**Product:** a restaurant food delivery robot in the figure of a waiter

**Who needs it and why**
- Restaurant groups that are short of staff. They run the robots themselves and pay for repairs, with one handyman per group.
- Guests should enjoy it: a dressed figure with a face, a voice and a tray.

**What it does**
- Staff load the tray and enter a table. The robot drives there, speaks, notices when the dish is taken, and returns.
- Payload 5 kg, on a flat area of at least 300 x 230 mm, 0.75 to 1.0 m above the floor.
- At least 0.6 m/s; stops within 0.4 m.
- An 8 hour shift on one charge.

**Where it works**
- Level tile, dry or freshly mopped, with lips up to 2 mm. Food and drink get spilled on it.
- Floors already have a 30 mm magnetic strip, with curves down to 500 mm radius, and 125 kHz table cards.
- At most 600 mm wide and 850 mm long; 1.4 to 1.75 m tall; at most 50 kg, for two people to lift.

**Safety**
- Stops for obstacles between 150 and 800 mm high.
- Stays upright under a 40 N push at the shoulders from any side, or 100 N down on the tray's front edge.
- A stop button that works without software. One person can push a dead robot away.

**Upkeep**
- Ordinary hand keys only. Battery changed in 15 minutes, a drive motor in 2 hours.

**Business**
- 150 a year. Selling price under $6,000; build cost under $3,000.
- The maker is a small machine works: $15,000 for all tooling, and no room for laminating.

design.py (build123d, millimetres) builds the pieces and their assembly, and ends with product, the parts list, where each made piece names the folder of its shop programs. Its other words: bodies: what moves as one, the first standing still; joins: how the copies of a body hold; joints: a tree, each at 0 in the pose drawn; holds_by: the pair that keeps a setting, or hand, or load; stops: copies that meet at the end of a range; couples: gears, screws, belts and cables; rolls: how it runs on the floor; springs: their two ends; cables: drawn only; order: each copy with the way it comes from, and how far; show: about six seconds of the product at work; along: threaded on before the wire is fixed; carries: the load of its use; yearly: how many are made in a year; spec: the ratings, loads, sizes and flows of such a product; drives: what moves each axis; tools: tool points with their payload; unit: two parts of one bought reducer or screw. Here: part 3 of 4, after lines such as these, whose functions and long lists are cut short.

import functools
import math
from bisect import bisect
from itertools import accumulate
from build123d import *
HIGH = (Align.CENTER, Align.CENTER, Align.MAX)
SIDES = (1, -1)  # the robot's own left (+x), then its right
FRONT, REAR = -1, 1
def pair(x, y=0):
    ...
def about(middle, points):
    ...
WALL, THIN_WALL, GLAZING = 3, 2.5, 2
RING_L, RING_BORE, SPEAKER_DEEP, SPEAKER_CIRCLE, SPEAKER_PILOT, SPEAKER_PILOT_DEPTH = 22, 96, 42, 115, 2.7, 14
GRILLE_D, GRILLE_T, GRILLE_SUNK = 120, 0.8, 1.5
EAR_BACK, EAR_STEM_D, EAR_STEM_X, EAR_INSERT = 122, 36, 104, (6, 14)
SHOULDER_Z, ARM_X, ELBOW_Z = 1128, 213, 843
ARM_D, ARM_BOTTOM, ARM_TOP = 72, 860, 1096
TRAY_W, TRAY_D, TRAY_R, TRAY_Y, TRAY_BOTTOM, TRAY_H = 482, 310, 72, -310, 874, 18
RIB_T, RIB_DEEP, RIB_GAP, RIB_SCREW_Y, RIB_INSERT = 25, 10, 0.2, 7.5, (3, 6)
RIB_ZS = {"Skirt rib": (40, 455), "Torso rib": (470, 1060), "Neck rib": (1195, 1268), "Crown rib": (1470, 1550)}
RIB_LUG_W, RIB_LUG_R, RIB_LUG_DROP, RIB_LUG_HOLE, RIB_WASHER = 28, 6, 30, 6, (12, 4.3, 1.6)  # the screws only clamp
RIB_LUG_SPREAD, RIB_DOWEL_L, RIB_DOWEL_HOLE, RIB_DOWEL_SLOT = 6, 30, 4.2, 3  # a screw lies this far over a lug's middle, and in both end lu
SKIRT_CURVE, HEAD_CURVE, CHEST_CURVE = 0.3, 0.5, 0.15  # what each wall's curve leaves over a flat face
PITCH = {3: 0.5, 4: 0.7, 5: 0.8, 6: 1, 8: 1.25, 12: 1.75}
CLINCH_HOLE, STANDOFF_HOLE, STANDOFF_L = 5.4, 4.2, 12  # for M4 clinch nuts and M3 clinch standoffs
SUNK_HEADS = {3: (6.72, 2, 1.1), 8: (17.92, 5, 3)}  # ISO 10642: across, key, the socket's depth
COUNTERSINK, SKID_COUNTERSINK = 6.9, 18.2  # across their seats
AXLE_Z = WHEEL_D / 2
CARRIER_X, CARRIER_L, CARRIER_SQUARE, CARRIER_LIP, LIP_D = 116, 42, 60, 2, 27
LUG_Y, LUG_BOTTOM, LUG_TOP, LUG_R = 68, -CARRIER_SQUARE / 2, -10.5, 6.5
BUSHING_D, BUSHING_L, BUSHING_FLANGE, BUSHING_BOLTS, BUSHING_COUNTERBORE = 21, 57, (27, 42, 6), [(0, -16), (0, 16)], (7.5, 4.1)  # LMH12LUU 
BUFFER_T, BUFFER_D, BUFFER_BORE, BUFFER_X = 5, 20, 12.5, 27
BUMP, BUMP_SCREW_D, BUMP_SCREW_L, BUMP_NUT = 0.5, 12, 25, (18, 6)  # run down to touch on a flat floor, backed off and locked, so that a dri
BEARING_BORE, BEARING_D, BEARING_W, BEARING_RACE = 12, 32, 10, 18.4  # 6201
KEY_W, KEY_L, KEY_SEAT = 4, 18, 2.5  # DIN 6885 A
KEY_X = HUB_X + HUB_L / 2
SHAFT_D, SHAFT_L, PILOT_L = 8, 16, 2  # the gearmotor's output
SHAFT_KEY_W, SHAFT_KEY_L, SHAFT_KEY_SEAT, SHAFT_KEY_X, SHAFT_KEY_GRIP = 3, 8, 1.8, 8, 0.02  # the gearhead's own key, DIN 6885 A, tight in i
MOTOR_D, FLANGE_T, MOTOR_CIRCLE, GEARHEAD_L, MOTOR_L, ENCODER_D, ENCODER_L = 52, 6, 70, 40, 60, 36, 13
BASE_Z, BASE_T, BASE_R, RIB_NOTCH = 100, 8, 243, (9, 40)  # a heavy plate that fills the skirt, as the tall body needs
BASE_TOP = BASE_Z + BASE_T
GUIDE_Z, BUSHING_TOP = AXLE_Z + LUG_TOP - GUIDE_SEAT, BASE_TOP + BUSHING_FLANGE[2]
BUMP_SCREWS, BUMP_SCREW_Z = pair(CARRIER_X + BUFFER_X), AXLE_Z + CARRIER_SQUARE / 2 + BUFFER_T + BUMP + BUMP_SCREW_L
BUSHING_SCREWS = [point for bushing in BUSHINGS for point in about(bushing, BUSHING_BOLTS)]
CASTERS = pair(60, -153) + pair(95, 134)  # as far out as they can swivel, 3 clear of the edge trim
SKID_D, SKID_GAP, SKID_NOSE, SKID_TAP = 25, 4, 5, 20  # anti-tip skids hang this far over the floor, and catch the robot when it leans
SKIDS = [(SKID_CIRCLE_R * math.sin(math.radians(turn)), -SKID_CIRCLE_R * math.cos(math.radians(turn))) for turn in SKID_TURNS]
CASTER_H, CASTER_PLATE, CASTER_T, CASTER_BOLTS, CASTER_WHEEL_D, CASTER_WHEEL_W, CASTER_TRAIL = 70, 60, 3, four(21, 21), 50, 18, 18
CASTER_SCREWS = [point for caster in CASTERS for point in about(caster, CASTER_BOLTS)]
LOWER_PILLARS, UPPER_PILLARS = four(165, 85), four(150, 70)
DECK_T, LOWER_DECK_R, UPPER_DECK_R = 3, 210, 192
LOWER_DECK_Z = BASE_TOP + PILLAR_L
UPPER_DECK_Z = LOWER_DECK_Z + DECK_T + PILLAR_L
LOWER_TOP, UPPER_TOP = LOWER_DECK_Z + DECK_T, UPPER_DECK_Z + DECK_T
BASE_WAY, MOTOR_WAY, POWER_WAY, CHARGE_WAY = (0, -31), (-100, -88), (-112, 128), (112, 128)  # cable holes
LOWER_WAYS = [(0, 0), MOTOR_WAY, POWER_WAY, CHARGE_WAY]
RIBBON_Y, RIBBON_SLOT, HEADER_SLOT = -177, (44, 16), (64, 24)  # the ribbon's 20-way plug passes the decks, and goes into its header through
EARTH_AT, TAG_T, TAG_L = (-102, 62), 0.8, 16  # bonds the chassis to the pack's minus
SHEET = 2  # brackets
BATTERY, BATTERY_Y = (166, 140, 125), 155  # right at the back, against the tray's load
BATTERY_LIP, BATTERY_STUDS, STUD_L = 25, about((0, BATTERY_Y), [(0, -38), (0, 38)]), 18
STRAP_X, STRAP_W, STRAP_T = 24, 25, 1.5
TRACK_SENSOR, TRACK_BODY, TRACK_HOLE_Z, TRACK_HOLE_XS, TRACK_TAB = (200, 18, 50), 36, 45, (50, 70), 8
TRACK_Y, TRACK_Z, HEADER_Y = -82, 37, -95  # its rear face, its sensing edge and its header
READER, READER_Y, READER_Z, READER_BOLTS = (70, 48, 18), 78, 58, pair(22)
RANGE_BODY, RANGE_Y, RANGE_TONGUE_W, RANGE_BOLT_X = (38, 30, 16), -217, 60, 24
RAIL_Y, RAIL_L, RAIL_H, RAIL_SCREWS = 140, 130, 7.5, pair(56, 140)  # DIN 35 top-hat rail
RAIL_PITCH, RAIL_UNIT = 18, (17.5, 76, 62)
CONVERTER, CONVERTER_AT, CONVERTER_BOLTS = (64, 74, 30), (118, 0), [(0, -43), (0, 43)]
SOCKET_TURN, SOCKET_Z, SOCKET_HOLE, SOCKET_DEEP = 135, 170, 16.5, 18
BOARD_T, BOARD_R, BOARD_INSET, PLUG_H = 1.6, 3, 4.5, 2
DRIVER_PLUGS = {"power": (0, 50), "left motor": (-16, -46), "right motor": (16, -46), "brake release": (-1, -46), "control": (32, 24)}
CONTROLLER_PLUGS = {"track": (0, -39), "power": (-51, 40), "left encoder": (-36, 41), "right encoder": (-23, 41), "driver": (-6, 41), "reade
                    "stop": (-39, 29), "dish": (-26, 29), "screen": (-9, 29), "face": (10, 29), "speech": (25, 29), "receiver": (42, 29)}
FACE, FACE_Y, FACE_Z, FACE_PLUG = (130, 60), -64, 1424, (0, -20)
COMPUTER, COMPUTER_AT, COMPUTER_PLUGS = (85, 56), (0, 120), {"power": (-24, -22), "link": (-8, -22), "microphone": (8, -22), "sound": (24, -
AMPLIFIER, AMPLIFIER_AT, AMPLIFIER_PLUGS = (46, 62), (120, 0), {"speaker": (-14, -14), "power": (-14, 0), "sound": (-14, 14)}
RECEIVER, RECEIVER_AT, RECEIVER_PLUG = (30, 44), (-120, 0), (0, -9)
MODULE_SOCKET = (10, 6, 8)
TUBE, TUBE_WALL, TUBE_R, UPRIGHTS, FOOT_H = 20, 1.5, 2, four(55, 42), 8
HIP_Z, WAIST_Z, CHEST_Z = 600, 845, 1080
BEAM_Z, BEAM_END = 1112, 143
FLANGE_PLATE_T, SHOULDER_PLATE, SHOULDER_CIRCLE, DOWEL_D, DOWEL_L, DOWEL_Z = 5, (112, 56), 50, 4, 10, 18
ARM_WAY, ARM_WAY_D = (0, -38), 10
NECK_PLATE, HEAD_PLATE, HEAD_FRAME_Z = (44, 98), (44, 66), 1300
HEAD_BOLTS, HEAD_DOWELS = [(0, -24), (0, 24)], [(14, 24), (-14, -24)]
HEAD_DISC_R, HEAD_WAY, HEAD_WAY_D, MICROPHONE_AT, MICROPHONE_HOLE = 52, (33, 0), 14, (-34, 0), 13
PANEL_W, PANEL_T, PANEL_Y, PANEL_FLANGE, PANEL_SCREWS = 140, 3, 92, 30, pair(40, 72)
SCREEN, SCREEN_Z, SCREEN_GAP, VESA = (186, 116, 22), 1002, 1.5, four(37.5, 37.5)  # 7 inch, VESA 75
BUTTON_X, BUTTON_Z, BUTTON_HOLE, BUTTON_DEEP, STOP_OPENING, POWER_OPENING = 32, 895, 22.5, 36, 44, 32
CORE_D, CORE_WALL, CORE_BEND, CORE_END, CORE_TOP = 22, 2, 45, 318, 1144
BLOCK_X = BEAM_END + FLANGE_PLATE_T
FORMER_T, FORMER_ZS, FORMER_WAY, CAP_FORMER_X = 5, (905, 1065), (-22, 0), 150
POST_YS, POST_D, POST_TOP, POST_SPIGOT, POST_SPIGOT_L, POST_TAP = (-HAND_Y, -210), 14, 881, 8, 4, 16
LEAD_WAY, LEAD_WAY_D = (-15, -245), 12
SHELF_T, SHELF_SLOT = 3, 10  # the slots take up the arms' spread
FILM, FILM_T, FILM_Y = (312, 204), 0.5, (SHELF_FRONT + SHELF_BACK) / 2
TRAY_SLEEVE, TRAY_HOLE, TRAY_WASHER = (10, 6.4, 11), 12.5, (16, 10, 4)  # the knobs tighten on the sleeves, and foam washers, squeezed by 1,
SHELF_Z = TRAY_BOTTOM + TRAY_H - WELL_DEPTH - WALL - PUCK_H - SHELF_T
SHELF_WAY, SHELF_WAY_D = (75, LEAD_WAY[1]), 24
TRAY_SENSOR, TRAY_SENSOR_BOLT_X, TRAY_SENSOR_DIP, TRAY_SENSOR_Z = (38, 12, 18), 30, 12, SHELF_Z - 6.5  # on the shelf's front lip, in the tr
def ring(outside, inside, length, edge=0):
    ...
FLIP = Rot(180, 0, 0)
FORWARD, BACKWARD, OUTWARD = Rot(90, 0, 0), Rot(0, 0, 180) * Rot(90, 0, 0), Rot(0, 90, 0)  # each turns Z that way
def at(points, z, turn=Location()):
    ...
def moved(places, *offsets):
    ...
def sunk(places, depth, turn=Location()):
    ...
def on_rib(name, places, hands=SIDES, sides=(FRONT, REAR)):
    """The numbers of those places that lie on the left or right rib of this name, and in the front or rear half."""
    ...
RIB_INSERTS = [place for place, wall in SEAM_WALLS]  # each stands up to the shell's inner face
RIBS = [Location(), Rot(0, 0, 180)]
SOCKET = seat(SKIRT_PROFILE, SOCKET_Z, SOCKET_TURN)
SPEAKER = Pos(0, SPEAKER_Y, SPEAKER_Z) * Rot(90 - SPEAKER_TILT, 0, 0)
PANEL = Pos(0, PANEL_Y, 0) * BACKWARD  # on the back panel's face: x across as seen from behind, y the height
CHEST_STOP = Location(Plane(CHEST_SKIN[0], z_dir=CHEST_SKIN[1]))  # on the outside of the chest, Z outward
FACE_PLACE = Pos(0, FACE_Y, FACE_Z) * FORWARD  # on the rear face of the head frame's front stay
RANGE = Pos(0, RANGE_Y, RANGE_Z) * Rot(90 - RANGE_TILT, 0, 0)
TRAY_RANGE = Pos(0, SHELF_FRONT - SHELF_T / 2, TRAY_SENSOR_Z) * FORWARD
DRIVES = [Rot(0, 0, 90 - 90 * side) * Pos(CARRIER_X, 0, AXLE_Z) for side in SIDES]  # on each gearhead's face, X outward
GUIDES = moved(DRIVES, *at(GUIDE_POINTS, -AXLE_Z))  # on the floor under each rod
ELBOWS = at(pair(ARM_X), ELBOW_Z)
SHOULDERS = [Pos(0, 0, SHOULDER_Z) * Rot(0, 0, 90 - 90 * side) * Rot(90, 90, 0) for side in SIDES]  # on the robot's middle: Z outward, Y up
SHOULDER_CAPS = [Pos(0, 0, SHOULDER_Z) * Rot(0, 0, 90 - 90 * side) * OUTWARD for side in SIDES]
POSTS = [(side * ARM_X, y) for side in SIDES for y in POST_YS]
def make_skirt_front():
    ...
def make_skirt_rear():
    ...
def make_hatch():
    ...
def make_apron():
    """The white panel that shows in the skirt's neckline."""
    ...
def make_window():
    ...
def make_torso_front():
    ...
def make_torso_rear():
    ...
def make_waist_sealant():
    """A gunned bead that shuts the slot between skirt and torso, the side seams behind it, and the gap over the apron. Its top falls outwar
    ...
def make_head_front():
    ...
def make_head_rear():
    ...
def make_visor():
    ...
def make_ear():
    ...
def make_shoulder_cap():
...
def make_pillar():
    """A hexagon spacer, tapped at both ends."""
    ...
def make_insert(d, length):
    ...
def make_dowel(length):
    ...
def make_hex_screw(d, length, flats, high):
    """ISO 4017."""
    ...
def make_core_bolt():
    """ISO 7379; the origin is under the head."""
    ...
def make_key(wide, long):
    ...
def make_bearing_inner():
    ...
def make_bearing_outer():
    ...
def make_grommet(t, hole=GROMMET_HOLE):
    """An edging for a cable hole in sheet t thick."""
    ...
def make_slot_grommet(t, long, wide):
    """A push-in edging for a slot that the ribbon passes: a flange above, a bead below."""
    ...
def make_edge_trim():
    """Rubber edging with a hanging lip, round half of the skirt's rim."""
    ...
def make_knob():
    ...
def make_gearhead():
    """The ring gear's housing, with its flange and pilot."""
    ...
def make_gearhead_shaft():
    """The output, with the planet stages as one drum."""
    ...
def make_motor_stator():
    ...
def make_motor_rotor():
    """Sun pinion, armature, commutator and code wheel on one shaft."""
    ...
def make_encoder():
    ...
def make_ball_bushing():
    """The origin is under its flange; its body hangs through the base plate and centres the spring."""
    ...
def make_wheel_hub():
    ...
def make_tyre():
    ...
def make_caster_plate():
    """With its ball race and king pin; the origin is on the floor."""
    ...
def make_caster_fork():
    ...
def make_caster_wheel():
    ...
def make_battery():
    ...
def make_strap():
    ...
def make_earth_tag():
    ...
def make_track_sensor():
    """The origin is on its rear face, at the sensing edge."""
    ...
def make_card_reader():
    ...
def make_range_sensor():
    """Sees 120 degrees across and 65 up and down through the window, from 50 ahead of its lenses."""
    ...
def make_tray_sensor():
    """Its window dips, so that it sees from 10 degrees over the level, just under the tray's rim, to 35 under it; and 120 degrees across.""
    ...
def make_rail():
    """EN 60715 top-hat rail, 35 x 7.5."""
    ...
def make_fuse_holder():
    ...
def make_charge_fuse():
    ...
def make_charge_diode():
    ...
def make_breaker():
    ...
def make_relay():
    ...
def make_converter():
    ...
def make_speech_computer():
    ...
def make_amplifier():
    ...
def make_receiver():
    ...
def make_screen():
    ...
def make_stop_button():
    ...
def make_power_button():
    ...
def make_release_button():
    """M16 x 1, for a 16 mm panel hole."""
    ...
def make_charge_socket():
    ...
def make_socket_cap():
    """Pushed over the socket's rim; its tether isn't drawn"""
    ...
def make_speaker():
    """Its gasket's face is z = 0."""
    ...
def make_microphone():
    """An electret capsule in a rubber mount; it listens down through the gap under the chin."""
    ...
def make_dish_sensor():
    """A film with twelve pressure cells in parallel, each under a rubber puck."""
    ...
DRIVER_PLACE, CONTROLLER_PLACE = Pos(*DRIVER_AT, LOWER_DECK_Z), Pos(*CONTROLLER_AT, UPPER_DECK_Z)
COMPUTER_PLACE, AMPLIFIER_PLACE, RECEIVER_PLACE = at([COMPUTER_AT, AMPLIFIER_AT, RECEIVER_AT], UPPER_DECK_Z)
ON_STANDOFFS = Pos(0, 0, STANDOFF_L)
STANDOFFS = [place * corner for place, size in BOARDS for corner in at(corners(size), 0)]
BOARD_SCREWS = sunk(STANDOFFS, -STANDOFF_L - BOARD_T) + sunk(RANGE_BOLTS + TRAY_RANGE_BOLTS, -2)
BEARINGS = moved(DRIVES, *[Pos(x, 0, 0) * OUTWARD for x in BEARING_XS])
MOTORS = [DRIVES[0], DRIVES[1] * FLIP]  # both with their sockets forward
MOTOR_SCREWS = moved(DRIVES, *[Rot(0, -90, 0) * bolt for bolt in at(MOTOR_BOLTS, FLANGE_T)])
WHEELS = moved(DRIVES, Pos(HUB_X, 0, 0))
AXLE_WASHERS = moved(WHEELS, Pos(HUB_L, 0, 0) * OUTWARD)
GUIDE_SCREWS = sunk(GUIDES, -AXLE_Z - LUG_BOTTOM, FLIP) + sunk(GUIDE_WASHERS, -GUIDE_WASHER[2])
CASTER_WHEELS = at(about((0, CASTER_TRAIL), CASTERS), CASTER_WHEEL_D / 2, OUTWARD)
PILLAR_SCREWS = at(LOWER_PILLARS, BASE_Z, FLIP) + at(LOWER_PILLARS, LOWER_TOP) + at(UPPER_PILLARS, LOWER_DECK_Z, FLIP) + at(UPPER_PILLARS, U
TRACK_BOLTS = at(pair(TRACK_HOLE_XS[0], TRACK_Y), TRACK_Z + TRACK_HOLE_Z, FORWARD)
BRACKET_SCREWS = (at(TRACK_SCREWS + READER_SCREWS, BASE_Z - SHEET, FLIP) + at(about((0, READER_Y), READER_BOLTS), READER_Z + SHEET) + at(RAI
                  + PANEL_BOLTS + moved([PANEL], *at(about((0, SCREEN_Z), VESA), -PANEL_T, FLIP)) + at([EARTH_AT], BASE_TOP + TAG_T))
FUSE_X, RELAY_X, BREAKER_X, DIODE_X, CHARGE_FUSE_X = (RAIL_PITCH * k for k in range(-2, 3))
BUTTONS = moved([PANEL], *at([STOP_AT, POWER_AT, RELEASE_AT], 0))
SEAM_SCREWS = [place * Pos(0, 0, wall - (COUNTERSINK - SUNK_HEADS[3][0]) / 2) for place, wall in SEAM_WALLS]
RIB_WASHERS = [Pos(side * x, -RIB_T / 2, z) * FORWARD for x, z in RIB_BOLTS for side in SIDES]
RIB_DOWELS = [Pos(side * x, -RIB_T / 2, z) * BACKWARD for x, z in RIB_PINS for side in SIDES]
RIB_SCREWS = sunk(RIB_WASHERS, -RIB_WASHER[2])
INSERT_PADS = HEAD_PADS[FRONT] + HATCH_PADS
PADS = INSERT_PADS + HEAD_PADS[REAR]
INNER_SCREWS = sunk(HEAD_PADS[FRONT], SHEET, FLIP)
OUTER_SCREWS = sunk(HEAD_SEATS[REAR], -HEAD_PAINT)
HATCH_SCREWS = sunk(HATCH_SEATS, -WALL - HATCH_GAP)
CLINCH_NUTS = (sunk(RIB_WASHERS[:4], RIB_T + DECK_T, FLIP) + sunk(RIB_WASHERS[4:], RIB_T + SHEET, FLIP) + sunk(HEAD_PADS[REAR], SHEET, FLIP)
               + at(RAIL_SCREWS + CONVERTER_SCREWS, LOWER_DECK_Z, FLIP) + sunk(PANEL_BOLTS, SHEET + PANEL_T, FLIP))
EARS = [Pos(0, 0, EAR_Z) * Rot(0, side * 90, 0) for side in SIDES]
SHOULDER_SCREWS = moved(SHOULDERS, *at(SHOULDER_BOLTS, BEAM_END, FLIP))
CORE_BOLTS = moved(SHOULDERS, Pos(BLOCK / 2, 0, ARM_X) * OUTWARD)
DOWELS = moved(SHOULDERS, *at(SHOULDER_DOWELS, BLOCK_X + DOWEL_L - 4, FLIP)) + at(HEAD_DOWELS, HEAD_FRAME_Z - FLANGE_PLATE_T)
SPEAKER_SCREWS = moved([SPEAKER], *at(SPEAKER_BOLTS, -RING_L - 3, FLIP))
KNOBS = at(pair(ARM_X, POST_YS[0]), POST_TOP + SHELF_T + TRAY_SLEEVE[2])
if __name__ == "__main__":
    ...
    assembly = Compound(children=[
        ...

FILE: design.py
        *[p * make_button_screw(6, 16) for p in GUIDE_SCREWS],  # Guide screw
        *[p * make_wheel_spring() for p in sunk(GUIDES, -AXLE_Z - LUG_TOP)],  # Wheel spring
        *[p * make_ball_bushing() for p in sunk(GUIDES, -BASE_TOP)],  # Ball bushing
        *[p * make_cap_screw(4, 10) for p in at(BUSHING_SCREWS, BUSHING_TOP - BUSHING_COUNTERBORE[1])],  # Bushing screw
        *[p * ring(BUFFER_D, BUFFER_BORE, BUFFER_T) for p in sunk(GUIDES, -BUSHING_TOP)],  # Droop buffer
        *[p * Cone(8.4, 10, BUFFER_T, align=HIGH) for p in moved(DRIVES, Pos(BUFFER_X, 0, CARRIER_SQUARE / 2) * FLIP)],  # Bump buffer
        *[p * make_hex_screw(BUMP_SCREW_D, BUMP_SCREW_L, BUMP_NUT[0], 7.5) for p in at(BUMP_SCREWS, BUMP_SCREW_Z)],  # Bump screw
        *[p * make_nut(BUMP_SCREW_D, *BUMP_NUT) for p in at(BUMP_SCREWS, BASE_TOP)],  # Bump nut
        *[p * make_bearing_outer() for p in BEARINGS],  # Bearing outer ring
        *[p * make_bearing_inner() for p in BEARINGS],  # Bearing inner ring
        *[p * make_bearing_spacer() for p in sunk(BEARINGS[::2], -BEARING_W)],  # Bearing spacer
        *[p * make_wheel_spacer() for p in sunk(BEARINGS[1::2], -BEARING_W)],  # Wheel spacer
        *[p * make_bearing_sleeve() for p in moved(DRIVES, Pos(PILOT_L, 0, 0) * OUTWARD)],  # Bearing sleeve
        *[p * make_axle() for p in DRIVES],  # Axle
        *[p * make_key(SHAFT_KEY_W, SHAFT_KEY_L) for p in moved(DRIVES, Pos(SHAFT_KEY_X, 0, SHAFT_D / 2 - SHAFT_KEY_SEAT))],  # Motor key
        *[p * make_key(KEY_W, KEY_L) for p in moved(DRIVES, Pos(KEY_X, 0, BEARING_BORE / 2 - KEY_SEAT))],  # Wheel key
        *[p * make_wheel_hub() for p in WHEELS],  # Wheel hub
        *[p * make_tyre() for p in WHEELS],  # Tyre
        *[p * ring(20, 5.3, 2) for p in AXLE_WASHERS],  # Axle washer
        *[p * make_button_screw(5, 12) for p in sunk(AXLE_WASHERS, -2)],  # Axle screw
        *[p * make_gearhead() for p in DRIVES],  # Gearhead
        *[p * make_gearhead_shaft() for p in DRIVES],  # Gearhead shaft
        *[p * make_motor_stator() for p in MOTORS],  # Motor stator
        *[p * make_motor_rotor() for p in MOTORS],  # Motor rotor
        *[p * make_encoder() for p in MOTORS],  # Encoder
        *[p * make_cap_screw(4, 16) for p in MOTOR_SCREWS],  # Motor screw
        *[p * make_skid() for p in at(SKIDS, SKID_GAP)],  # Skid
        *[p * make_sunk_screw(8, 25) for p in at(SKIDS, BASE_TOP - (SKID_COUNTERSINK - SUNK_HEADS[8][0]) / 2)],  # Skid screw

        *[p * make_caster_riser() for p in at(CASTERS[:2], CASTER_H)],  # Caster riser
        *[p * make_rear_riser() for p in at(CASTERS[2:], CASTER_H)],  # Rear riser
        *[p * make_caster_plate() for p in at(CASTERS, 0)],  # Caster plate
        *[p * make_caster_fork() for p in at(CASTERS, 0)],  # Caster fork
        *[p * make_caster_wheel() for p in CASTER_WHEELS],  # Caster wheel
        *[p * make_button_screw(6, 40) for p in at(CASTER_SCREWS, CASTER_H - CASTER_T, FLIP)],  # Caster screw
        Location() * make_track_bracket(),  # Track bracket-1
        Pos(0, TRACK_Y, TRACK_Z) * make_track_sensor(),  # Track sensor-1
        *[p * make_button_screw(5, 20) for p in sunk(TRACK_BOLTS, -TRACK_TAB)],  # Track screw
        *[p * make_lock_nut(5) for p in sunk(TRACK_BOLTS, SHEET, FLIP)],  # Track nut
        Location() * make_reader_hanger(),  # Reader hanger-1
        Pos(0, READER_Y, READER_Z) * make_card_reader(),  # Card reader-1
        Pos(0, BATTERY_Y, BASE_TOP) * make_battery_tray(),  # Battery tray-1
        *[p * make_stud() for p in at(BATTERY_STUDS, BASE_TOP + SHEET, FLIP)],  # Tray stud
        *[p * make_lock_nut(4) for p in at(BATTERY_STUDS, BASE_Z, FLIP)],  # Stud nut
        Pos(0, BATTERY_Y, BASE_TOP + SHEET) * make_battery(),  # Battery-1
        Pos(*EARTH_AT, BASE_TOP) * make_earth_tag(),  # Earth tag-1
        *[p * make_strap() for p in at(pair(STRAP_X, BATTERY_Y), BASE_Z)],  # Battery strap
        *[p * make_pillar() for p in at(LOWER_PILLARS, BASE_TOP) + at(UPPER_PILLARS, LOWER_TOP)],  # Pillar
        *[p * make_button_screw(6, 20) for p in PILLAR_SCREWS],  # Pillar screw
        Location() * make_lower_deck(),  # Lower deck-1
        Location() * make_upper_deck(),  # Upper deck-1
        Pos(*BASE_WAY, BASE_Z) * make_grommet(BASE_T),  # Base grommet-1
        *[p * make_grommet(DECK_T) for p in at(LOWER_WAYS, LOWER_DECK_Z) + at([(0, 0)], UPPER_DECK_Z)],  # Deck grommet
        *[Pos(0, 0, z) * make_grommet(SHEET) for z in (HIP_Z, WAIST_Z, CHEST_Z)],  # Mast grommet
        Pos(0, HEADER_Y, BASE_Z) * make_slot_grommet(BASE_T, *HEADER_SLOT),  # Base slot grommet-1
        *[Pos(0, RIBBON_Y, z) * make_slot_grommet(DECK_T, *RIBBON_SLOT) for z in (LOWER_DECK_Z, UPPER_DECK_Z)],  # Deck slot grommet
        Pos(0, RAIL_Y, LOWER_TOP) * make_rail(),  # Rail-1
        Pos(FUSE_X, RAIL_Y, LOWER_TOP) * make_fuse_holder(),  # Fuse holder-1
        Pos(RELAY_X, RAIL_Y, LOWER_TOP) * make_relay(),  # Relay-1
        Pos(BREAKER_X, RAIL_Y, LOWER_TOP) * make_breaker(),  # Breaker-1
        Pos(DIODE_X, RAIL_Y, LOWER_TOP) * make_charge_diode(),  # Charge diode-1
        Pos(CHARGE_FUSE_X, RAIL_Y, LOWER_TOP) * make_charge_fuse(),  # Charge fuse-1
        Pos(*CONVERTER_AT, LOWER_TOP) * make_converter(),  # Converter-1
        RANGE * make_range_sensor(),  # Range sensor-1
        DRIVER_PLACE * ON_STANDOFFS * make_driver_board(),  # Driver board-1
        CONTROLLER_PLACE * ON_STANDOFFS * make_controller_board(),  # Controller board-1
        COMPUTER_PLACE * ON_STANDOFFS * make_speech_computer(),  # Speech computer-1
        AMPLIFIER_PLACE * ON_STANDOFFS * make_amplifier(),  # Amplifier-1
        RECEIVER_PLACE * ON_STANDOFFS * make_receiver(),  # Receiver-1
        FACE_PLACE * ON_STANDOFFS * make_face_board(),  # Face board-1
        *[p * make_standoff() for p in STANDOFFS],  # Standoff
        *[p * make_pan_screw(3, 6, 5.6, 2.4) for p in BOARD_SCREWS],  # Board screw
        *[p * make_button_screw(4, 8) for p in BRACKET_SCREWS],  # Bracket screw
        *[p * make_clinch_nut() for p in CLINCH_NUTS],  # Clinch nut
        *[p * make_mast_foot() for p in at(UPRIGHTS, BASE_TOP)],  # Mast foot
        *[p * make_upright() for p in at(UPRIGHTS, BASE_TOP + FOOT_H)],  # Upright
        *[p * make_button_screw(8, 20) for p in at(UPRIGHTS, BASE_Z, FLIP)],  # Mast screw
        Location() * make_hip_plate(),  # Hip plate-1
        Location() * make_waist_plate(),  # Waist plate-1
        Location() * make_chest_plate(),  # Chest plate-1
        *[Pos(-BEAM_END, y, BEAM_Z + TUBE / 2) * OUTWARD * make_shoulder_beam() for x, y in UPRIGHTS[::2]],  # Shoulder beam
        *[p * make_shoulder_plate() for p in sunk(SHOULDERS, -BEAM_END)],  # Shoulder plate
        Pos(0, 0, BEAM_Z + TUBE) * make_neck_plate(),  # Neck plate-1
        Pos(0, 0, BEAM_Z + TUBE + FLANGE_PLATE_T) * make_neck_post(),  # Neck post-1
        Pos(0, 0, HEAD_FRAME_Z - FLANGE_PLATE_T) * make_head_plate(),  # Head plate-1
        Location() * make_back_panel(),  # Back panel-1
        PANEL * Pos(0, SCREEN_Z, 0) * make_screen(),  # Screen-1
        *[p * make_stop_button() for p in (BUTTONS[0], CHEST_STOP)],  # Stop button
        BUTTONS[1] * make_power_button(),  # Power button-1
        BUTTONS[2] * make_release_button(),  # Release button-1
        *[p * make_nut(22, 26, 5) for p in sunk(BUTTONS[:2], PANEL_T, FLIP) + sunk([CHEST_STOP], WALL + CHEST_CURVE, FLIP)],  # Button nut
        BUTTONS[2] * Pos(0, 0, -PANEL_T) * FLIP * make_nut(16, 19, 3),  # Release nut-1
        *[p * make_arm_core() for p in ELBOWS],  # Arm core
        *[p * make_tray_post() for p in at(POSTS, ELBOW_Z + CORE_D / 2)],  # Tray post
        *[Pos(side * ARM_X, 0, z) * make_arm_former() for side in SIDES for z in FORMER_ZS],  # Arm former
        *[p * make_forearm_former() for p in sunk(ELBOWS, FORMER_T / 2)],  # Forearm former
        *[p * make_forearm_top() for p in ELBOWS],  # Forearm top
        *[p * make_forearm_bottom() for p in moved(ELBOWS, Rot(0, 180, 0))],  # Forearm bottom
        *[p * make_upper_arm() for p in at(pair(ARM_X), ARM_BOTTOM)],  # Upper arm
        *[p * make_shoulder_block() for p in sunk(SHOULDERS, -BLOCK_X)],  # Shoulder block
        *[p * make_core_bolt() for p in CORE_BOLTS],  # Core bolt
        *[p * make_cap_former() for p in sunk(SHOULDERS, -CAP_FORMER_X)],  # Cap former
        *[p * make_shoulder_cap() for p in SHOULDER_CAPS],  # Shoulder cap
        *[p * make_cap_screw(6, 16) for p in SHOULDER_SCREWS],  # Shoulder screw
        *[p * make_dowel(DOWEL_L) for p in DOWELS],  # Dowel
        Location() * make_tray_shelf(),  # Tray shelf-1
        *[p * make_button_screw(6, 12) for p in at(pair(ARM_X, POST_YS[1]), POST_TOP + SHELF_T)],  # Shelf screw
        TRAY_RANGE * make_tray_sensor(),  # Tray sensor-1
        Pos(0, FILM_Y, SHELF_Z + SHELF_T) * make_dish_sensor(),  # Dish sensor-1
        *[p * ring(*TRAY_SLEEVE) for p in sunk(KNOBS, TRAY_SLEEVE[2])],  # Tray spacer
        Pos(0, TRAY_Y, TRAY_BOTTOM) * make_tray(),  # Tray-1
        *[p * ring(*TRAY_WASHER) for p in sunk(KNOBS, TRAY_WASHER[2])],  # Tray washer
        *[p * make_knob() for p in KNOBS],  # Tray knob
        Location() * make_head_frame(),  # Head frame-1
        *[p * make_button_screw(5, 8) for p in at(HEAD_BOLTS, HEAD_FRAME_Z + SHEET)],  # Head screw
        Pos(*HEAD_WAY, HEAD_FRAME_Z) * make_grommet(SHEET, HEAD_WAY_D),  # Head grommet-1
        Pos(*MICROPHONE_AT, HEAD_FRAME_Z) * make_microphone(),  # Microphone-1
        *[p * make_ear() for p in EARS],  # Ear
        *[p * make_insert(5, 10) for p in sunk(EARS, -EAR_STEM_X, FLIP)],  # Ear insert
        *[p * make_button_screw(5, 12) for p in sunk(EARS, SHEET - EAR_STEM_X, FLIP)],  # Ear screw
        Location() * make_head_front(),  # Head front-1
        Location() * make_head_rear(),  # Head rear-1
        Location() * make_visor(),  # Visor-1
        Location() * make_torso_front(),  # Torso front-1
        Location() * make_torso_rear(),  # Torso rear-1
        SPEAKER * make_speaker_ring(),  # Speaker ring-1
        SPEAKER * Pos(0, 0, -GRILLE_SUNK) * make_grille(),  # Grille-1
        SPEAKER * Pos(0, 0, -RING_L) * make_speaker(),  # Speaker-1
        *[p * make_pan_screw(3.5, 13, 6.6, 2.9) for p in SPEAKER_SCREWS],  # Speaker screw
        Location() * make_skirt_front(),  # Skirt front-1
        Location() * make_skirt_rear(),  # Skirt rear-1
        Location() * make_apron(),  # Apron-1
        Location() * make_window(),  # Window-1
        Location() * make_waist_sealant(),  # Waist sealant-1
        Location() * make_hatch(),  # Hatch-1
        *[Rot(0, 0, turn) * make_edge_trim() for turn in (180, 0)],  # Edge trim
        SOCKET * make_charge_socket(),  # Charge socket-1
        SOCKET * Pos(0, 0, -WALL - SKIRT_CURVE) * FLIP * make_nut(16, 19, 3),  # Socket nut-1
        SOCKET * make_socket_cap(),  # Socket cap-1
        *[p * make_skirt_rib() for p in RIBS],  # Skirt rib
        *[p * make_torso_rib() for p in RIBS],  # Torso rib
        *[p * make_neck_rib() for p in RIBS],  # Neck rib
        Location() * make_crown_rib(),  # Crown rib-1
        *[p * make_insert(*RIB_INSERT) for p in RIB_INSERTS],  # Rib insert
        *[p * make_dowel(RIB_DOWEL_L) for p in RIB_DOWELS],  # Rib dowel
        *[p * make_sunk_screw(3, 8) for p in SEAM_SCREWS],  # Seam screw
        *[p * ring(*RIB_WASHER) for p in RIB_WASHERS],  # Rib washer
        *[p * make_button_screw(4, 35) for p in RIB_SCREWS],  # Rib screw
        *[p * make_pad() for p in PADS],  # Pad
        *[p * make_insert(4, 8) for p in moved(INSERT_PADS, FLIP)],  # Pad insert
        *[p * make_button_screw(4, 10) for p in INNER_SCREWS],  # Inner screw
        *[p * make_button_screw(4, 20) for p in OUTER_SCREWS],  # Outer screw
        *[p * make_button_screw(4, 16) for p in HATCH_SCREWS],  # Hatch screw
    ])


# ======== The product


def copies(name, *numbers):
    return [f"{name}-{n}" for n in numbers]


def span(name, first, last):
    return copies(name, *range(first, last + 1))


def xyz(v):
    return [round(c, 3) for c in Vector(v)]


def spot(place, x=0, y=0, z=0):
    return (place * Pos(x, y, z)).position


def made(name, material, finish, **more):
    return {name: {"folder": name.lower().replace(" ", "_"), "material": material, "finish": finish, **more}}


def bought(name, what, finish=None, material=None, grams=None, **more):
    return {name: {"bought": what, **{key: value for key, value in dict(finish=finish, material=material, grams=grams).items() if value}, **more}}


def thread(male, d, start, end, pitch=None):
    return {"male": male, "d": d, "pitch": pitch or PITCH[d], "from": list(start), "to": list(end)}


def put(names, way=None, travel=30):
    names = [names] if isinstance(names, str) else names
    return {"put": names, "from": xyz(way), "travel": travel} if way else {"put": names}


def axial(name, places, numbers, travel=30, sense=1):
    """Steps that bring these copies in down their own Z; those that come the same way share a step."""
    ways = {}
    for n in numbers:
        ways.setdefault(tuple(xyz(Plane(places[n - 1]).z_dir * sense)), []).append(f"{name}-{n}")
    return [put(names, way, travel) for way, names in ways.items()]


def fitted(names, how):
    return {"put": names, "in_place": how}


UP, DOWN, AHEAD, BEHIND = (0, 0, 1), (0, 0, -1), (0, -1, 0), (0, 1, 0)
WHITE, YELLOW, FRAME = "white paint", "#e6c812 paint", "dark grey paint"
STEEL, SHEET_ALUMINIUM, BAR_ALUMINIUM = "mild steel S235", "aluminium 5052-H32", "aluminium 6061-T6"
GEARMOTOR = "DC motor 24 V 25 W 3000 rpm with planetary gearbox 20:1, 60 mm flange and 500-line encoder"
DRIVE_WHEEL, CASTER = "drive wheel 125 x 32, polyurethane on aluminium, bore 12 with keyway", "swivel castor 50 mm, plate 60 x 60, 40 kg"
NAMES = ("left", "right")
RAIL_UNITS = ["Fuse holder-1", "Relay-1", "Breaker-1", "Charge diode-1", "Charge fuse-1"]


def drive_unit(n, side):
    """Built on the bench: carrier, guide rods, bearings, axle and wheel; the gearmotor is plugged in last."""
    out, inward, a, b = (side, 0, 0), (-side, 0, 0), 2 * n - 1, 2 * n
    return {"group": f"drive {n}", "steps": [
        put(f"Wheel carrier-{n}"), put(copies("Guide rod", a, b), UP, 20), put(copies("Guide screw", a, b), DOWN, 20), put(f"Bump buffer-{n}", UP),
        put([f"Bearing outer ring-{b}", f"Bearing inner ring-{b}"], inward, 50), put(f"Bearing spacer-{n}", inward, 40),
        put([f"Bearing outer ring-{a}", f"Bearing inner ring-{a}"], inward, 35), put(f"Bearing sleeve-{n}", inward, 20), put(f"Axle-{n}", inward, 75),
        put(f"Wheel spacer-{n}", out, 35), put(f"Wheel key-{n}", UP, 8), put([f"Wheel hub-{n}", f"Tyre-{n}"], out, 35), put(f"Axle washer-{n}", out, 15), put(f"Axle screw-{n}", out, 25),
        {"group": f"motor {n}", "steps": [put([f"{name}-{n}" for name in ("Gearhead", "Gearhead shaft", "Motor stator", "Motor rotor", "Encoder")]), put(f"Motor key-{n}", UP, 8)]},
        put(f"@motor {n}", inward, 25), put(span("Motor screw", 4 * n - 3, 4 * n), inward, 20), put(copies("Wheel spring", a, b), UP, 80)]}


def arm(n, side):
    """The core is welded first; then the shells are bonded round it."""
    out, a, b = (side, 0, 0), 2 * n - 1, 2 * n
    return {"group": f"arm {n}", "steps": [
        put(f"Arm core-{n}"), put(copies("Tray post", a, b), UP, 10), put(f"Forearm former-{n}", DOWN, 20), put(f"Forearm top-{n}", UP, 310), put(f"Forearm bottom-{n}", DOWN, 45),
        put(f"Arm former-{a}", UP, 250), put(f"Arm former-{b}", UP, 90), put(f"Upper arm-{n}", UP, 290),
        {"group": f"block {n}", "steps": [put(f"Shoulder block-{n}"), put(copies("Dowel", a, b), (-side, 0, 0), 12), put(f"Cap former-{n}", (-side, 0, 0), 20)]},
        put(f"@block {n}", UP, 90), *axial("Core bolt", CORE_BOLTS, [n], 55), put(f"Shoulder cap-{n}", out, 110)]}


def padded(numbers):
    """Bonds these pads into a shell, each centred by a pin through the shell's hole, and sets the inserts of those that have one."""
    return axial("Pad", PADS, numbers, 12, -1) + axial("Pad insert", PADS, [n for n in numbers if n <= len(INSERT_PADS)], 12, -1)


def chin_pad(n):
    """Screwed to its tongue first, so that the face is bonded to it where it stands."""
    return [{"group": f"chin pad {n}", "steps": [put(f"Pad-{n}"), *axial("Pad insert", PADS, [n], 12, -1)]}, put(f"@chin pad {n}", Plane(PADS[n - 1]).z_dir, 10), *axial("Inner screw", INNER_SCREWS, [n], 12)]


def rib_on_bench(name, n, hands):
    """A rib gets its inserts, and its dowels are pressed in flush with its front face."""
    return {"group": f"{name} {n}", "steps": [put(f"{name}-{n}"), *axial("Rib insert", RIB_INSERTS, on_rib(name, RIB_INSERTS, hands), 10), *axial("Rib dowel", RIB_DOWELS, on_rib(name, RIB_DOWELS, hands), 35)]}


def loose_rib(name, n, hands, way, travel):
    return [rib_on_bench(name, n, hands), put(f"@{name} {n}", way, travel)]


def hung_ribs(name):
    """Both ribs of this name come in from the side, are pushed back until their dowels sit in the outriggers, and are screwed from the front."""
    numbers, ahead = on_rib(name, RIB_SCREWS), RIB_DOWEL_L - RIB_T + 1
    hung = [step for n, side in enumerate(SIDES, 1) for step in (rib_on_bench(name, n, [side]), {"put": [f"@{name} {n}"], "path": [[0, -ahead, 0], [side * 60, 0, 0]]})]
    return [*hung, put(copies("Rib washer", *numbers), AHEAD, 10), put(copies("Rib screw", *numbers), AHEAD, 40)]


def seam_screws(name, side):
    return axial("Seam screw", SEAM_SCREWS, on_rib(name, SEAM_SCREWS, sides=[side]), 12)


# Screws in the drive units, casters, skids and pillars go in with thread locker, which isn't among the joins
# The ball bushings are screwed down after the drive units are in, so that they settle on their rods; the bump screws are set before the skirt goes on
ORDER = [
    put("Base plate-1"), fitted(["Base grommet-1"], "opened"), put("Base slot grommet-1", UP, 15),
    put(span("Skid", 1, len(SKIDS)), DOWN, 20), put(span("Skid screw", 1, len(SKIDS)), UP, 30),
    {"group": "battery tray", "steps": [put("Battery tray-1"), put(copies("Tray stud", 1, 2), UP, 20)]},
    put("@battery tray", UP, 20), put(copies("Stud nut", 1, 2), DOWN, 12),
    put(span("Ball bushing", 1, 4), UP, 55), drive_unit(1, 1), put("@drive 1", DOWN, 80), drive_unit(2, -1), put("@drive 2", DOWN, 80), put(span("Bushing screw", 1, 8), UP, 20),
    put(span("Droop buffer", 1, 4), UP, 15), put(span("Guide washer", 1, 4), UP, 10), put(span("Guide screw", 5, 8), UP, 20),
    put(copies("Bump nut", 1, 2), UP, 10), put(copies("Bump screw", 1, 2), UP, 30),
    put(copies("Caster riser", 1, 2) + copies("Rear riser", 1, 2), DOWN, 20),
    *[put([f"Caster plate-{n}", f"Caster fork-{n}", f"Caster wheel-{n}"], DOWN, 20) for n in range(1, 5)], put(span("Caster screw", 1, 16), DOWN, 45),
    {"group": "track", "steps": [put("Track bracket-1"), put("Track sensor-1", AHEAD, 10), put(copies("Track screw", 1, 2), AHEAD, 25), put(copies("Track nut", 1, 2), BEHIND, 12)]},
    put("@track", DOWN, 40), put(copies("Bracket screw", 1, 2), DOWN, 12),
    {"group": "reader", "steps": [put("Reader hanger-1"), put("Card reader-1", DOWN, 10), put(copies("Bracket screw", 5, 6), UP, 12)]},
    put("@reader", DOWN, 40), put(copies("Bracket screw", 3, 4), DOWN, 12),
    put("Earth tag-1", UP, 10), put("Bracket screw-19", UP, 12), put("Battery-1", UP, 30), fitted(copies("Battery strap", 1, 2), "threaded"),
    put(span("Pillar", 1, 4), UP, 10), put(span("Pillar screw", 1, 4), DOWN, 25),
    {"group": "lower deck", "steps": [
        put("Lower deck-1"), *axial("Clinch nut", CLINCH_NUTS, [1, 2, 13, 14, 15, 16], 5), put(span("Standoff", 1, 4), DOWN, 15), fitted(span("Deck grommet", 1, 4), "opened"), put("Deck slot grommet-1", UP, 10),
        put("Rail-1", UP, 10), put(copies("Bracket screw", 7, 8), UP, 15), put(RAIL_UNITS, UP, 10),
        put("Converter-1", UP, 10), put(copies("Bracket screw", 9, 10), UP, 35), put("Driver board-1", UP, 10), put(span("Board screw", 1, 4), UP, 10),
        put("Range sensor-1", Plane(RANGE).z_dir, 10), *axial("Board screw", BOARD_SCREWS, [25, 26], 22), put(span("Pillar", 5, 8), UP, 10), put(span("Pillar screw", 9, 12), DOWN, 25)]},
    put("@lower deck", UP, 40), put(span("Pillar screw", 5, 8), UP, 25),
    {"group": "upper deck", "steps": [
        put("Upper deck-1"), *axial("Clinch nut", CLINCH_NUTS, [3, 4], 5), put(span("Standoff", 5, 20), DOWN, 15), fitted(["Deck grommet-5"], "opened"), put("Deck slot grommet-2", UP, 10),
        put(["Controller board-1", "Speech computer-1", "Amplifier-1", "Receiver-1"], UP, 10), put(span("Board screw", 5, 20), UP, 10)]},
    put("@upper deck", UP, 45), put(span("Pillar screw", 13, 16), UP, 25), *hung_ribs("Skirt rib"),
    {"group": "mast", "steps": [
        put("Waist plate-1"), put(span("Upright", 1, 4), DOWN, 280), put(span("Mast foot", 1, 4), DOWN, 10), put("Hip plate-1", DOWN, 500), put("Chest plate-1", UP, 70),
        put(copies("Shoulder beam", 1, 2), UP, 10), put("Shoulder plate-1", (1, 0, 0), 10), put("Shoulder plate-2", (-1, 0, 0), 10),
        put("Neck plate-1", UP, 10), put("Neck post-1", UP, 10), put("Head plate-1", UP, 10),
        *axial("Clinch nut", CLINCH_NUTS, range(5, 11), 5), put(copies("Dowel", 5, 6), UP, 10), fitted(span("Mast grommet", 1, 3), "opened")]},
    put("@mast", UP, 340), put(span("Mast screw", 1, 4), DOWN, 25), *hung_ribs("Torso rib"),
    arm(1, 1), put("@arm 1", (1, 0, 0), 20), arm(2, -1), put("@arm 2", (-1, 0, 0), 20), *axial("Shoulder screw", SHOULDER_SCREWS, range(1, 9), 20),
    {"group": "head frame", "steps": [
        put("Head frame-1"), *axial("Clinch nut", CLINCH_NUTS, [11, 12], 5), *chin_pad(1), *chin_pad(2),
        put(span("Standoff", 21, 24), BEHIND, 15), put("Face board-1", AHEAD, 10), put(span("Board screw", 21, 24), AHEAD, 10), put("Microphone-1", UP, 10), fitted(["Head grommet-1"], "opened"),
        *[step for n, side in enumerate(SIDES, 1) for step in ({"group": f"ear {n}", "steps": [put(f"Ear-{n}"), put(f"Ear insert-{n}", (-side, 0, 0), 12)]}, put(f"@ear {n}", (side, 0, 0), 10), put(f"Ear screw-{n}", (-side, 0, 0), 15))]]},
    put("@head frame", UP, 15), put(copies("Head screw", 1, 2), UP, 12),
    {"group": "face", "steps": [put("Head front-1"), put("Visor-1", BEHIND, 120), *loose_rib("Crown rib", 1, SIDES, BEHIND, 20), *seam_screws("Crown rib", FRONT)]},
    put("@face", AHEAD, 130),
    {"group": "back of head", "steps": [put("Head rear-1"), *padded([7, 8])]},
    put("@back of head", BEHIND, 130), *axial("Outer screw", OUTER_SCREWS, [1, 2], 22), *seam_screws("Crown rib", REAR),
    {"group": "chest", "steps": [
        put("Torso front-1"), put("Speaker ring-1", Plane(SPEAKER).z_dir, 30), put("Grille-1", Plane(SPEAKER).z_dir, 5), put("Speaker-1", -Plane(SPEAKER).z_dir, 10), *axial("Speaker screw", SPEAKER_SCREWS, range(1, 5), 15),
        put("Stop button-2", Plane(CHEST_STOP).z_dir, 40), put("Button nut-3", -Plane(CHEST_STOP).z_dir, 40),
        *loose_rib("Neck rib", 1, [1], BEHIND, 20), *loose_rib("Neck rib", 2, [-1], BEHIND, 20), *seam_screws("Neck rib", FRONT)]},
    put("@chest", AHEAD, 380), *seam_screws("Torso rib", FRONT),
    {"group": "panel", "steps": [
        put("Back panel-1"), *axial("Clinch nut", CLINCH_NUTS, range(17, 21), 5), put(["Screen-1", "Stop button-1", "Power button-1", "Release button-1"], BEHIND, 40),
        put(span("Bracket screw", 15, 18), AHEAD, 12), put([*copies("Button nut", 1, 2), "Release nut-1"], AHEAD, 40)]},
    put("@panel", BEHIND, 60), *axial("Bracket screw", BRACKET_SCREWS, range(11, 15), 12),
    put("Torso rear-1", BEHIND, 220), *seam_screws("Torso rib", REAR), *seam_screws("Neck rib", REAR),
    {"group": "skirt front", "steps": [put("Skirt front-1"), put("Apron-1", BEHIND, 260), put("Window-1", BEHIND, 30), fitted(["Edge trim-1"], "opened")]},
    put("@skirt front", AHEAD, 270), *seam_screws("Skirt rib", FRONT),
    {"group": "skirt rear", "steps": [
        put("Skirt rear-1"), *padded(range(3, 7)), put("Charge socket-1", Plane(SOCKET).z_dir, 22), put("Socket nut-1", -Plane(SOCKET).z_dir, 20), put("Socket cap-1", Plane(SOCKET).z_dir, 10), fitted(["Edge trim-2"], "opened")]},
    put("@skirt rear", BEHIND, 270), *seam_screws("Skirt rib", REAR), fitted(["Waist sealant-1"], "poured"),
    put("Hatch-1", BEHIND, 60), *axial("Hatch screw", HATCH_SCREWS, range(1, 5), 20),
    put("Tray shelf-1", UP, 30), put(copies("Shelf screw", 1, 2), UP, 15), put("Tray sensor-1", AHEAD, 10), put(copies("Board screw", 27, 28), AHEAD, 22),
    put(["Dish sensor-1", *copies("Tray spacer", 1, 2)], UP, 10), put("Tray-1", UP, 25),
    put(copies("Tray washer", 1, 2), UP, 10), put(copies("Tray knob", 1, 2), UP, 30),
]


def joined(names, other, how):
    return [[name, other, how] for name in names]


JOINS = [
    *[[f"Bump buffer-{n}", f"Wheel carrier-{n}", "glue"] for n in (1, 2)],
    *[[f"Droop buffer-{k}", f"Ball bushing-{k}", "glue"] for k in range(1, 5)],
    *joined(copies("Tray stud", 1, 2), "Battery tray-1", "press"),
    *joined(span("Standoff", 1, 4) + copies("Clinch nut", 1, 2, 13, 14, 15, 16), "Lower deck-1", "press"),
    *joined(span("Standoff", 5, 20) + copies("Clinch nut", 3, 4), "Upper deck-1", "press"),
    *joined(span("Standoff", 21, 24) + copies("Clinch nut", 11, 12), "Head frame-1", "press"),
    *joined(span("Clinch nut", 17, 20), "Back panel-1", "press"),
    *joined(RAIL_UNITS, "Rail-1", "snap"),
    *joined(copies("Battery strap", 1, 2), "Battery-1", "tie"),  # closed by hook and loop
    # The mast and the arm cores are MIG welded in jigs, and powder coated afterwards
    *[[f"Mast foot-{k}", f"Upright-{k}", "weld"] for k in range(1, 5)],
    *[[f"Shoulder beam-{(k + 1) // 2}", f"Upright-{k}", "weld"] for k in range(1, 5)],
    *[join for k, plate in enumerate(("Hip plate-1", "Waist plate-1", "Chest plate-1")) for join in (*joined(span("Upright", 1, 4), plate, "weld"), *joined(span("Clinch nut", 5 + 2 * k, 6 + 2 * k), plate, "press"))],
    *[join for beam in copies("Shoulder beam", 1, 2) for join in joined(["Shoulder plate-1", "Shoulder plate-2", "Neck plate-1"], beam, "weld")],
    *joined(["Neck plate-1", "Head plate-1"], "Neck post-1", "weld"),
    *joined(copies("Dowel", 5, 6), "Head plate-1", "press"),
    *[join for n in (1, 2) for join in (
        *joined(copies("Tray post", 2 * n - 1, 2 * n), f"Arm core-{n}", "weld"),
        *joined(copies("Arm former", 2 * n - 1, 2 * n) + [f"Forearm former-{n}"], f"Arm core-{n}", "glue"),
        *joined([f"Forearm top-{n}", f"Forearm bottom-{n}"], f"Forearm former-{n}", "glue"),
        *joined(copies("Arm former", 2 * n - 1, 2 * n) + [f"Forearm top-{n}"], f"Upper arm-{n}", "glue"),
        *joined(copies("Tray post", 2 * n - 1, 2 * n) + [f"Forearm bottom-{n}"], f"Forearm top-{n}", "glue"),
        *joined([f"Arm core-{n}", f"Cap former-{n}"], f"Shoulder block-{n}", "glue"),
        *joined(copies("Dowel", 2 * n - 1, 2 * n), f"Shoulder block-{n}", "press"),
        [f"Motor key-{n}", f"Gearhead shaft-{n}", "press"],
        [f"Shoulder cap-{n}", f"Cap former-{n}", "glue"],
        [f"Ear insert-{n}", f"Ear-{n}", "press"])],  # the knurled insert is melted in
    ["Dish sensor-1", "Tray shelf-1", "glue"], ["Tray-1", "Dish sensor-1", "rests"],
    *joined(["Visor-1", *copies("Pad", 1, 2)], "Head front-1", "glue"), *joined(copies("Pad", 7, 8), "Head rear-1", "glue"),
    ["Speaker ring-1", "Torso front-1", "glue"], ["Grille-1", "Speaker ring-1", "glue"],
    *joined(["Apron-1", "Edge trim-1"], "Skirt front-1", "glue"), ["Window-1", "Apron-1", "glue"],
    *[["Waist sealant-1", shell, "glue"] for shell in ("Torso front-1", "Torso rear-1", "Skirt front-1", "Skirt rear-1", "Apron-1")],
    *joined(["Edge trim-2", *span("Pad", 3, 6)], "Skirt rear-1", "glue"), ["Socket cap-1", "Charge socket-1", "press"],
    *[[f"Rib insert-{k}", f"{name}-{1 if name == 'Crown rib' else n}", "press"] for name in RIB_ZS for n, side in enumerate(SIDES, 1) for k in on_rib(name, RIB_INSERTS, [side])],  # melted in likewise
    *[[f"Rib dowel-{k}", f"{name}-{n}", "press"] for name in RIB_ZS for n, side in enumerate(SIDES, 1) for k in on_rib(name, RIB_DOWELS, [side])],
    *[[f"Pad insert-{k}", f"Pad-{k}", "press"] for k in range(1, len(INSERT_PADS) + 1)],  # melted in likewise
]


def lead(d, colour, *corners_on_way, start="chassis"):
    """A cable by its corners, each rounded to 3.5 diameters; its first plug rides on start."""
    points = [Vector(corner) for corner in corners_on_way]
    ways = [(b - a).normalized() for a, b in zip(points, points[1:])]
    through = [[start, xyz(points[0]), xyz(ways[0])]]
    for corner, a, b in zip(points[1:], ways, ways[1:]):
        reach = 3.5 * d * math.tan(math.radians(a.get_angle(b)) / 2)
        through += [["chassis", xyz(corner - a * reach), xyz(a)], ["chassis", xyz(corner + b * reach), xyz(b)]]
    return {"d": d, "finish": f"{colour} plastic", "through": [*through, ["chassis", xyz(points[-1]), xyz(ways[-1])]]}


def rise(place, plug, z, high=PLUG_H):
    """From a board's plug straight up to z."""
    start = spot(place, *plug, STANDOFF_L + BOARD_T + high)
    return [start, (start.X, start.Y, z)]

def controller(plug, z, x=0, y=0):
    return rise(CONTROLLER_PLACE, about((x, y), [CONTROLLER_PLUGS[plug]])[0], z)


def driver(plug, z, x=0):
    return rise(DRIVER_PLACE, about((x, 0), [DRIVER_PLUGS[plug]])[0], z)


def computer(plug, z):
    return rise(COMPUTER_PLACE, COMPUTER_PLUGS[plug], z, MODULE_SOCKET[2])


def amplifier(plug, z):
    return rise(AMPLIFIER_PLACE, AMPLIFIER_PLUGS[plug], z, MODULE_SOCKET[2])


def converter(x, y, z):
    return [(CONVERTER_AT[0] + x, y, LOWER_TOP + CONVERTER[2] + 6), (CONVERTER_AT[0] + x, y, z)]


def terminal(x, end, z, out=24):
    """From a rail unit's front or rear terminal straight out."""
    y = RAIL_Y + end * RAIL_UNIT[1] / 2
    return [(x, y, LOWER_TOP + z), (x, y + end * out, LOWER_TOP + z)]


def lane(x, y, *heights):
    """Up or down the middle of the mast."""
    return [(x, y, z) for z in heights]


def button(n, x, y):
    """From a button's contact block forward to its lane."""
    start = spot(BUTTONS[n], z=-BUTTON_DEEP) + Vector(0, 0, x)
    return [start, (start.X, y, start.Z)]


def battery(side, y, x, height=82):
    z = BASE_TOP + SHEET + height
    return [(side * (BATTERY[0] / 2 + 6), POWER_WAY[1] + y, z), (x, POWER_WAY[1] + y, z)]


MOTOR_END = CARRIER_X - GEARHEAD_L - MOTOR_L
FACE_LEAD = spot(FACE_PLACE, *FACE_PLUG, STANDOFF_L + BOARD_T + PLUG_H)
LEAD_Z = ELBOW_Z + 17.5
TRAY_LEAD = spot(TRAY_RANGE, TRAY_SENSOR[0] / 2 + 4, 0, TRAY_SENSOR[2] / 2)

# Rails. 25.6 V, 15 A: the pack, through the fuse (15 A) and the breaker (10 A); its minus is bonded to the base plate.
#   It is charged through a blocking diode and a fuse of its own (6 A), so the capped socket is dead until a charger is plugged in.
#   Drive rail, 25.6 V, 7 A peak: from the breaker through the relay's contact to the driver board, whose thermistor holds the inrush to 10 A.
#   The 12 V coils of that relay and of a pilot relay, which holds the driver board's two brake relays in, lie in series with both stop buttons and the controller's enable transistor,
#   so either button, a lost track, a plugged-in charger or a loss of power cuts both motors twice over and brakes them.
#   12 V, 5 A and 5 V, 3 A: the converter, fed from the breaker through the power button. 12 V feeds the controller and the amplifier, 5 V the speech computer.
#   5 V logic, 0.15 A: the controller's own regulator.
# Motors: one DRV8871 bridge each, limited to 3.5 A, by a two-core lead. Encoders: 5 V and two channels each, to the controller, which holds the travel to 0.67 m/s and 0.5 m/s2.
#   A wheel that lags its set speed by 0.1 m/s for 0.2 s has met something: the controller then drops the relays.
#   A brake relay that drops puts its motor on 5.6 ohm: the loaded robot stops in 0.3 m at 1.1 m/s2 or less, and its rear casters stay down to 1.4. It runs on level floors, with no holding brake.
#   The release button's two closed contacts lie in series with those resistors, by a four-core lead to the driver board.
# To the controller: track sensor (12 V, 16 channels, ribbon), card reader (12 V), range and tray sensors (12 V, slow and stop zones; either one stops it), dish sensor, receiver (5 V), screen (12 V), face board (12 V),
#   stop buttons, relay coil, the charge socket's sense pin, the pack's voltage from behind the power button, the drive rail's voltage from the driver board, and the serial link to the speech computer.
#   The 12 V supply, the pack's voltage, the sense pin and the relay's coil share one Micro-Fit plug; other 12 V leads end in XH plugs and 5 V ones in PH plugs, each with its own number of ways.
# To the speech computer: microphone, and the amplifier, which drives the speaker.
# The leads are tied into a loom, and that to the mast at each plate; the ties and the plugs on the leads aren't drawn
CABLES = [
    lead(3, "red", *battery(-1, -7, -118), (-118, 121, 320), (-60, 76, 320), (-60, 76, 279), *terminal(FUSE_X, FRONT, 28, 26)[::-1]),
    lead(3, "red", *terminal(FUSE_X, REAR, 28), *terminal(BREAKER_X, REAR, 28)[::-1]),
    lead(3, "red", *terminal(BREAKER_X, FRONT, 36), *terminal(RELAY_X, FRONT, 14)[::-1]),
    lead(3, "red", *terminal(RELAY_X, REAR, 14, 38), (-66, 216, 265), (-120, 84, 310), *driver("power", 310, -2)[::-1]),
    lead(3, "black", *battery(-1, 0, -110), (-110, 128, 290), *driver("power", 290, 2)[::-1]),
    lead(2.4, "black", *battery(-1, 7, -104), (-104, 135, 345), (-70, 70, 345), (98, 66, 345), *converter(-20, 28, 345)[::-1]),
    lead(2.4, "black", *battery(-1, 0, EARTH_AT[0], 76), (EARTH_AT[0], POWER_WAY[1], BASE_TOP + 12), (EARTH_AT[0], EARTH_AT[1] + TAG_L + 12, BASE_TOP + 2.2), (EARTH_AT[0], EARTH_AT[1] + TAG_L, BASE_TOP + 2.2)),
    lead(2.4, "red", *terminal(BREAKER_X, FRONT, 22, 14), (30, 60, 273), *lane(4, -5, 273, BUTTON_Z - 4), *button(1, -4, 16)[::-1]),
    lead(2.4, "red", *button(1, 4, 12), *lane(0, 0, BUTTON_Z + 4, 312), (90, 0, 312), *converter(-8, 28, 312)[::-1]),
    lead(2, "black", *button(1, 0, 22), *lane(5, 3, BUTTON_Z - 22, 332), (85, 8, 332), *converter(-14, 28, 332)[::-1]),
    lead(2, "red", *converter(-2, 28, 306), (84, 18, 306), (30, 18, 306), *lane(-14, -8, 306, 447), *controller("power", 447, 3, 2)[::-1]),
    *[lead(4.5, "black", (side * (MOTOR_END + 12), -MOTOR_D / 2 - 4, AXLE_Z), (side * 20, -62, AXLE_Z), (side * 12, -42, BASE_Z - 8), (side * 12, -42, 130 - 4 * side), (MOTOR_WAY[0] + 6 * side, MOTOR_WAY[1], 130 - 4 * side),
           (MOTOR_WAY[0] + 6 * side, MOTOR_WAY[1], 312 + 4 * side), *driver(f"{name} motor", 312 + 4 * side)[::-1], start=f"{name} carrier") for name, side in zip(NAMES, SIDES)],
    *[lead(3.5, "grey", (side * (MOTOR_END - ENCODER_L / 2), -ENCODER_D / 2 - 4, AXLE_Z), (side * 6, -38, AXLE_Z), (side * 6, -38, 190), *lane(side * 7, -14, 190, z), *controller(f"{name} encoder", z)[::-1], start=f"{name} carrier")
      for name, side, z in zip(NAMES, SIDES, (436, 441))],
    lead(1, "grey", (0, HEADER_Y, TRACK_Z + TRACK_BODY + 18), (0, HEADER_Y, 140), (0, RIBBON_Y, 200), (0, RIBBON_Y, 426), *controller("track", 426)[::-1]),
    lead(3.5, "grey", (0, READER_Y - READER[1] / 2 - 4, READER_Z - READER[2] / 2), (0, 34, READER_Z - READER[2] / 2), (0, 34, BASE_Z - 9), *lane(0, -15, BASE_Z - 9, 446), *controller("reader", 446)[::-1]),
    lead(3, "grey", spot(RANGE, 0, RANGE_BODY[1] / 2 + 3, 6), spot(RANGE, 0, 38, 6), (28, -180, 345), *lane(14, -8, 345, 432), *controller("range", 432)[::-1]),
    lead(4, "grey", *driver("control", 325), *lane(-15, 0, 325, 452), *controller("driver", 452)[::-1]),
    lead(4, "black", *converter(-20, -28, 322), (80, -8, 322), *lane(15, 0, 322, 458), *controller("power", 458, 3, -2)[::-1]),
    lead(3, "black", *terminal(RELAY_X, FRONT, 40, 40), *lane(0, 16, 291, 463), *controller("power", 463, -3, 2)[::-1]),
    lead(3.5, "black", *converter(0, -28, 355), *lane(8, 14, 355, 436), *computer("power", 436)[::-1]),
    lead(3.5, "black", *converter(20, -28, 368), *lane(15, 7, 368, 441), *amplifier("power", 441)[::-1]),
    lead(2.4, "red", spot(SOCKET, 2, 3, -SOCKET_DEEP), spot(SOCKET, 2, 3, -60), (120, 136, 215), (120, 136, 291), (120, 84, 291), *terminal(DIODE_X, FRONT, 40, 18)[::-1]),
    lead(2.4, "red", *terminal(DIODE_X, REAR, 28), *terminal(CHARGE_FUSE_X, REAR, 28)[::-1]),
    lead(2.4, "red", *terminal(CHARGE_FUSE_X, FRONT, 28), (106, 78, 279), (106, 122, 279), *battery(1, -6, 106)[::-1]),
    lead(2.4, "black", spot(SOCKET, 2, -3, -SOCKET_DEEP), spot(SOCKET, 2, -3, -70), *battery(1, 4, 108, 76)[::-1]),
    lead(2.4, "grey", spot(SOCKET, -4, 0, -SOCKET_DEEP), spot(SOCKET, -4, 0, -42), (140, 112, 225), (110, 20, 225), *lane(-8, 14, 225, 468), *controller("power", 468, -3, -2)[::-1]),
    lead(3, "grey", *rise(RECEIVER_PLACE, RECEIVER_PLUG, 473, MODULE_SOCKET[2]), (-75, -116, 473), (30, -116, 473), *controller("receiver", 473)[::-1]),
    lead(3, "grey", *computer("link", 478), (30, 20, 478), *controller("speech", 478)[::-1]),
    lead(3, "black", *computer("sound", 447), (96, 76, 447), *amplifier("sound", 447)[::-1]),
    lead(3.5, "black", *amplifier("speaker", 484), *lane(12, -13, 484, 700), spot(SPEAKER, 7, -20, -RING_L - SPEAKER_DEEP - 30), spot(SPEAKER, 7, -20, -RING_L - SPEAKER_DEEP)),
    lead(3.5, "black", *controller("stop", 490), *lane(-12, 0, 490, BUTTON_Z), *button(0, 0, 16)[::-1]),
    lead(3.5, "black", *button(0, 5, -65), spot(CHEST_STOP, z=-BUTTON_DEEP - 28), spot(CHEST_STOP, z=-BUTTON_DEEP)),
    lead(4, "grey", *controller("screen", 496), *lane(-7, 10, 496, SCREEN_Z), spot(PANEL, 0, SCREEN_Z, -8)),
    lead(3.5, "grey", *controller("face", 502), *lane(0, -9, 502, 1100), (HEAD_WAY[0], -2.5, 1122), (HEAD_WAY[0], -2.5, 1345), (HEAD_WAY[0], -102, 1372), (FACE_LEAD.X, -102, FACE_LEAD.Z), FACE_LEAD),
    lead(3, "black", *computer("microphone", 508), *lane(8, 8, 508, 1100), (HEAD_WAY[0], 2.5, 1122), (HEAD_WAY[0], 2.5, 1330), (*MICROPHONE_AT, 1330), (*MICROPHONE_AT, HEAD_FRAME_Z + 8)),
    lead(2, "black", (*SHELF_WAY, SHELF_Z + SHELF_T - 5), (*SHELF_WAY, LEAD_Z), (ARM_X - 10, LEAD_WAY[1], LEAD_Z), (ARM_X - 15, -50, ELBOW_Z + 10), (ARM_X + FORMER_WAY[0], 0, ELBOW_Z + 10), (ARM_X + FORMER_WAY[0], 0, ARM_TOP + 3.5),
         (ARM_X - 43, 0, ARM_TOP + 3.5), (CAP_FORMER_X + 9, 0, SHOULDER_Z + ARM_WAY[1]), *lane(13, 0, SHOULDER_Z + ARM_WAY[1], 514), *controller("dish", 514)[::-1]),
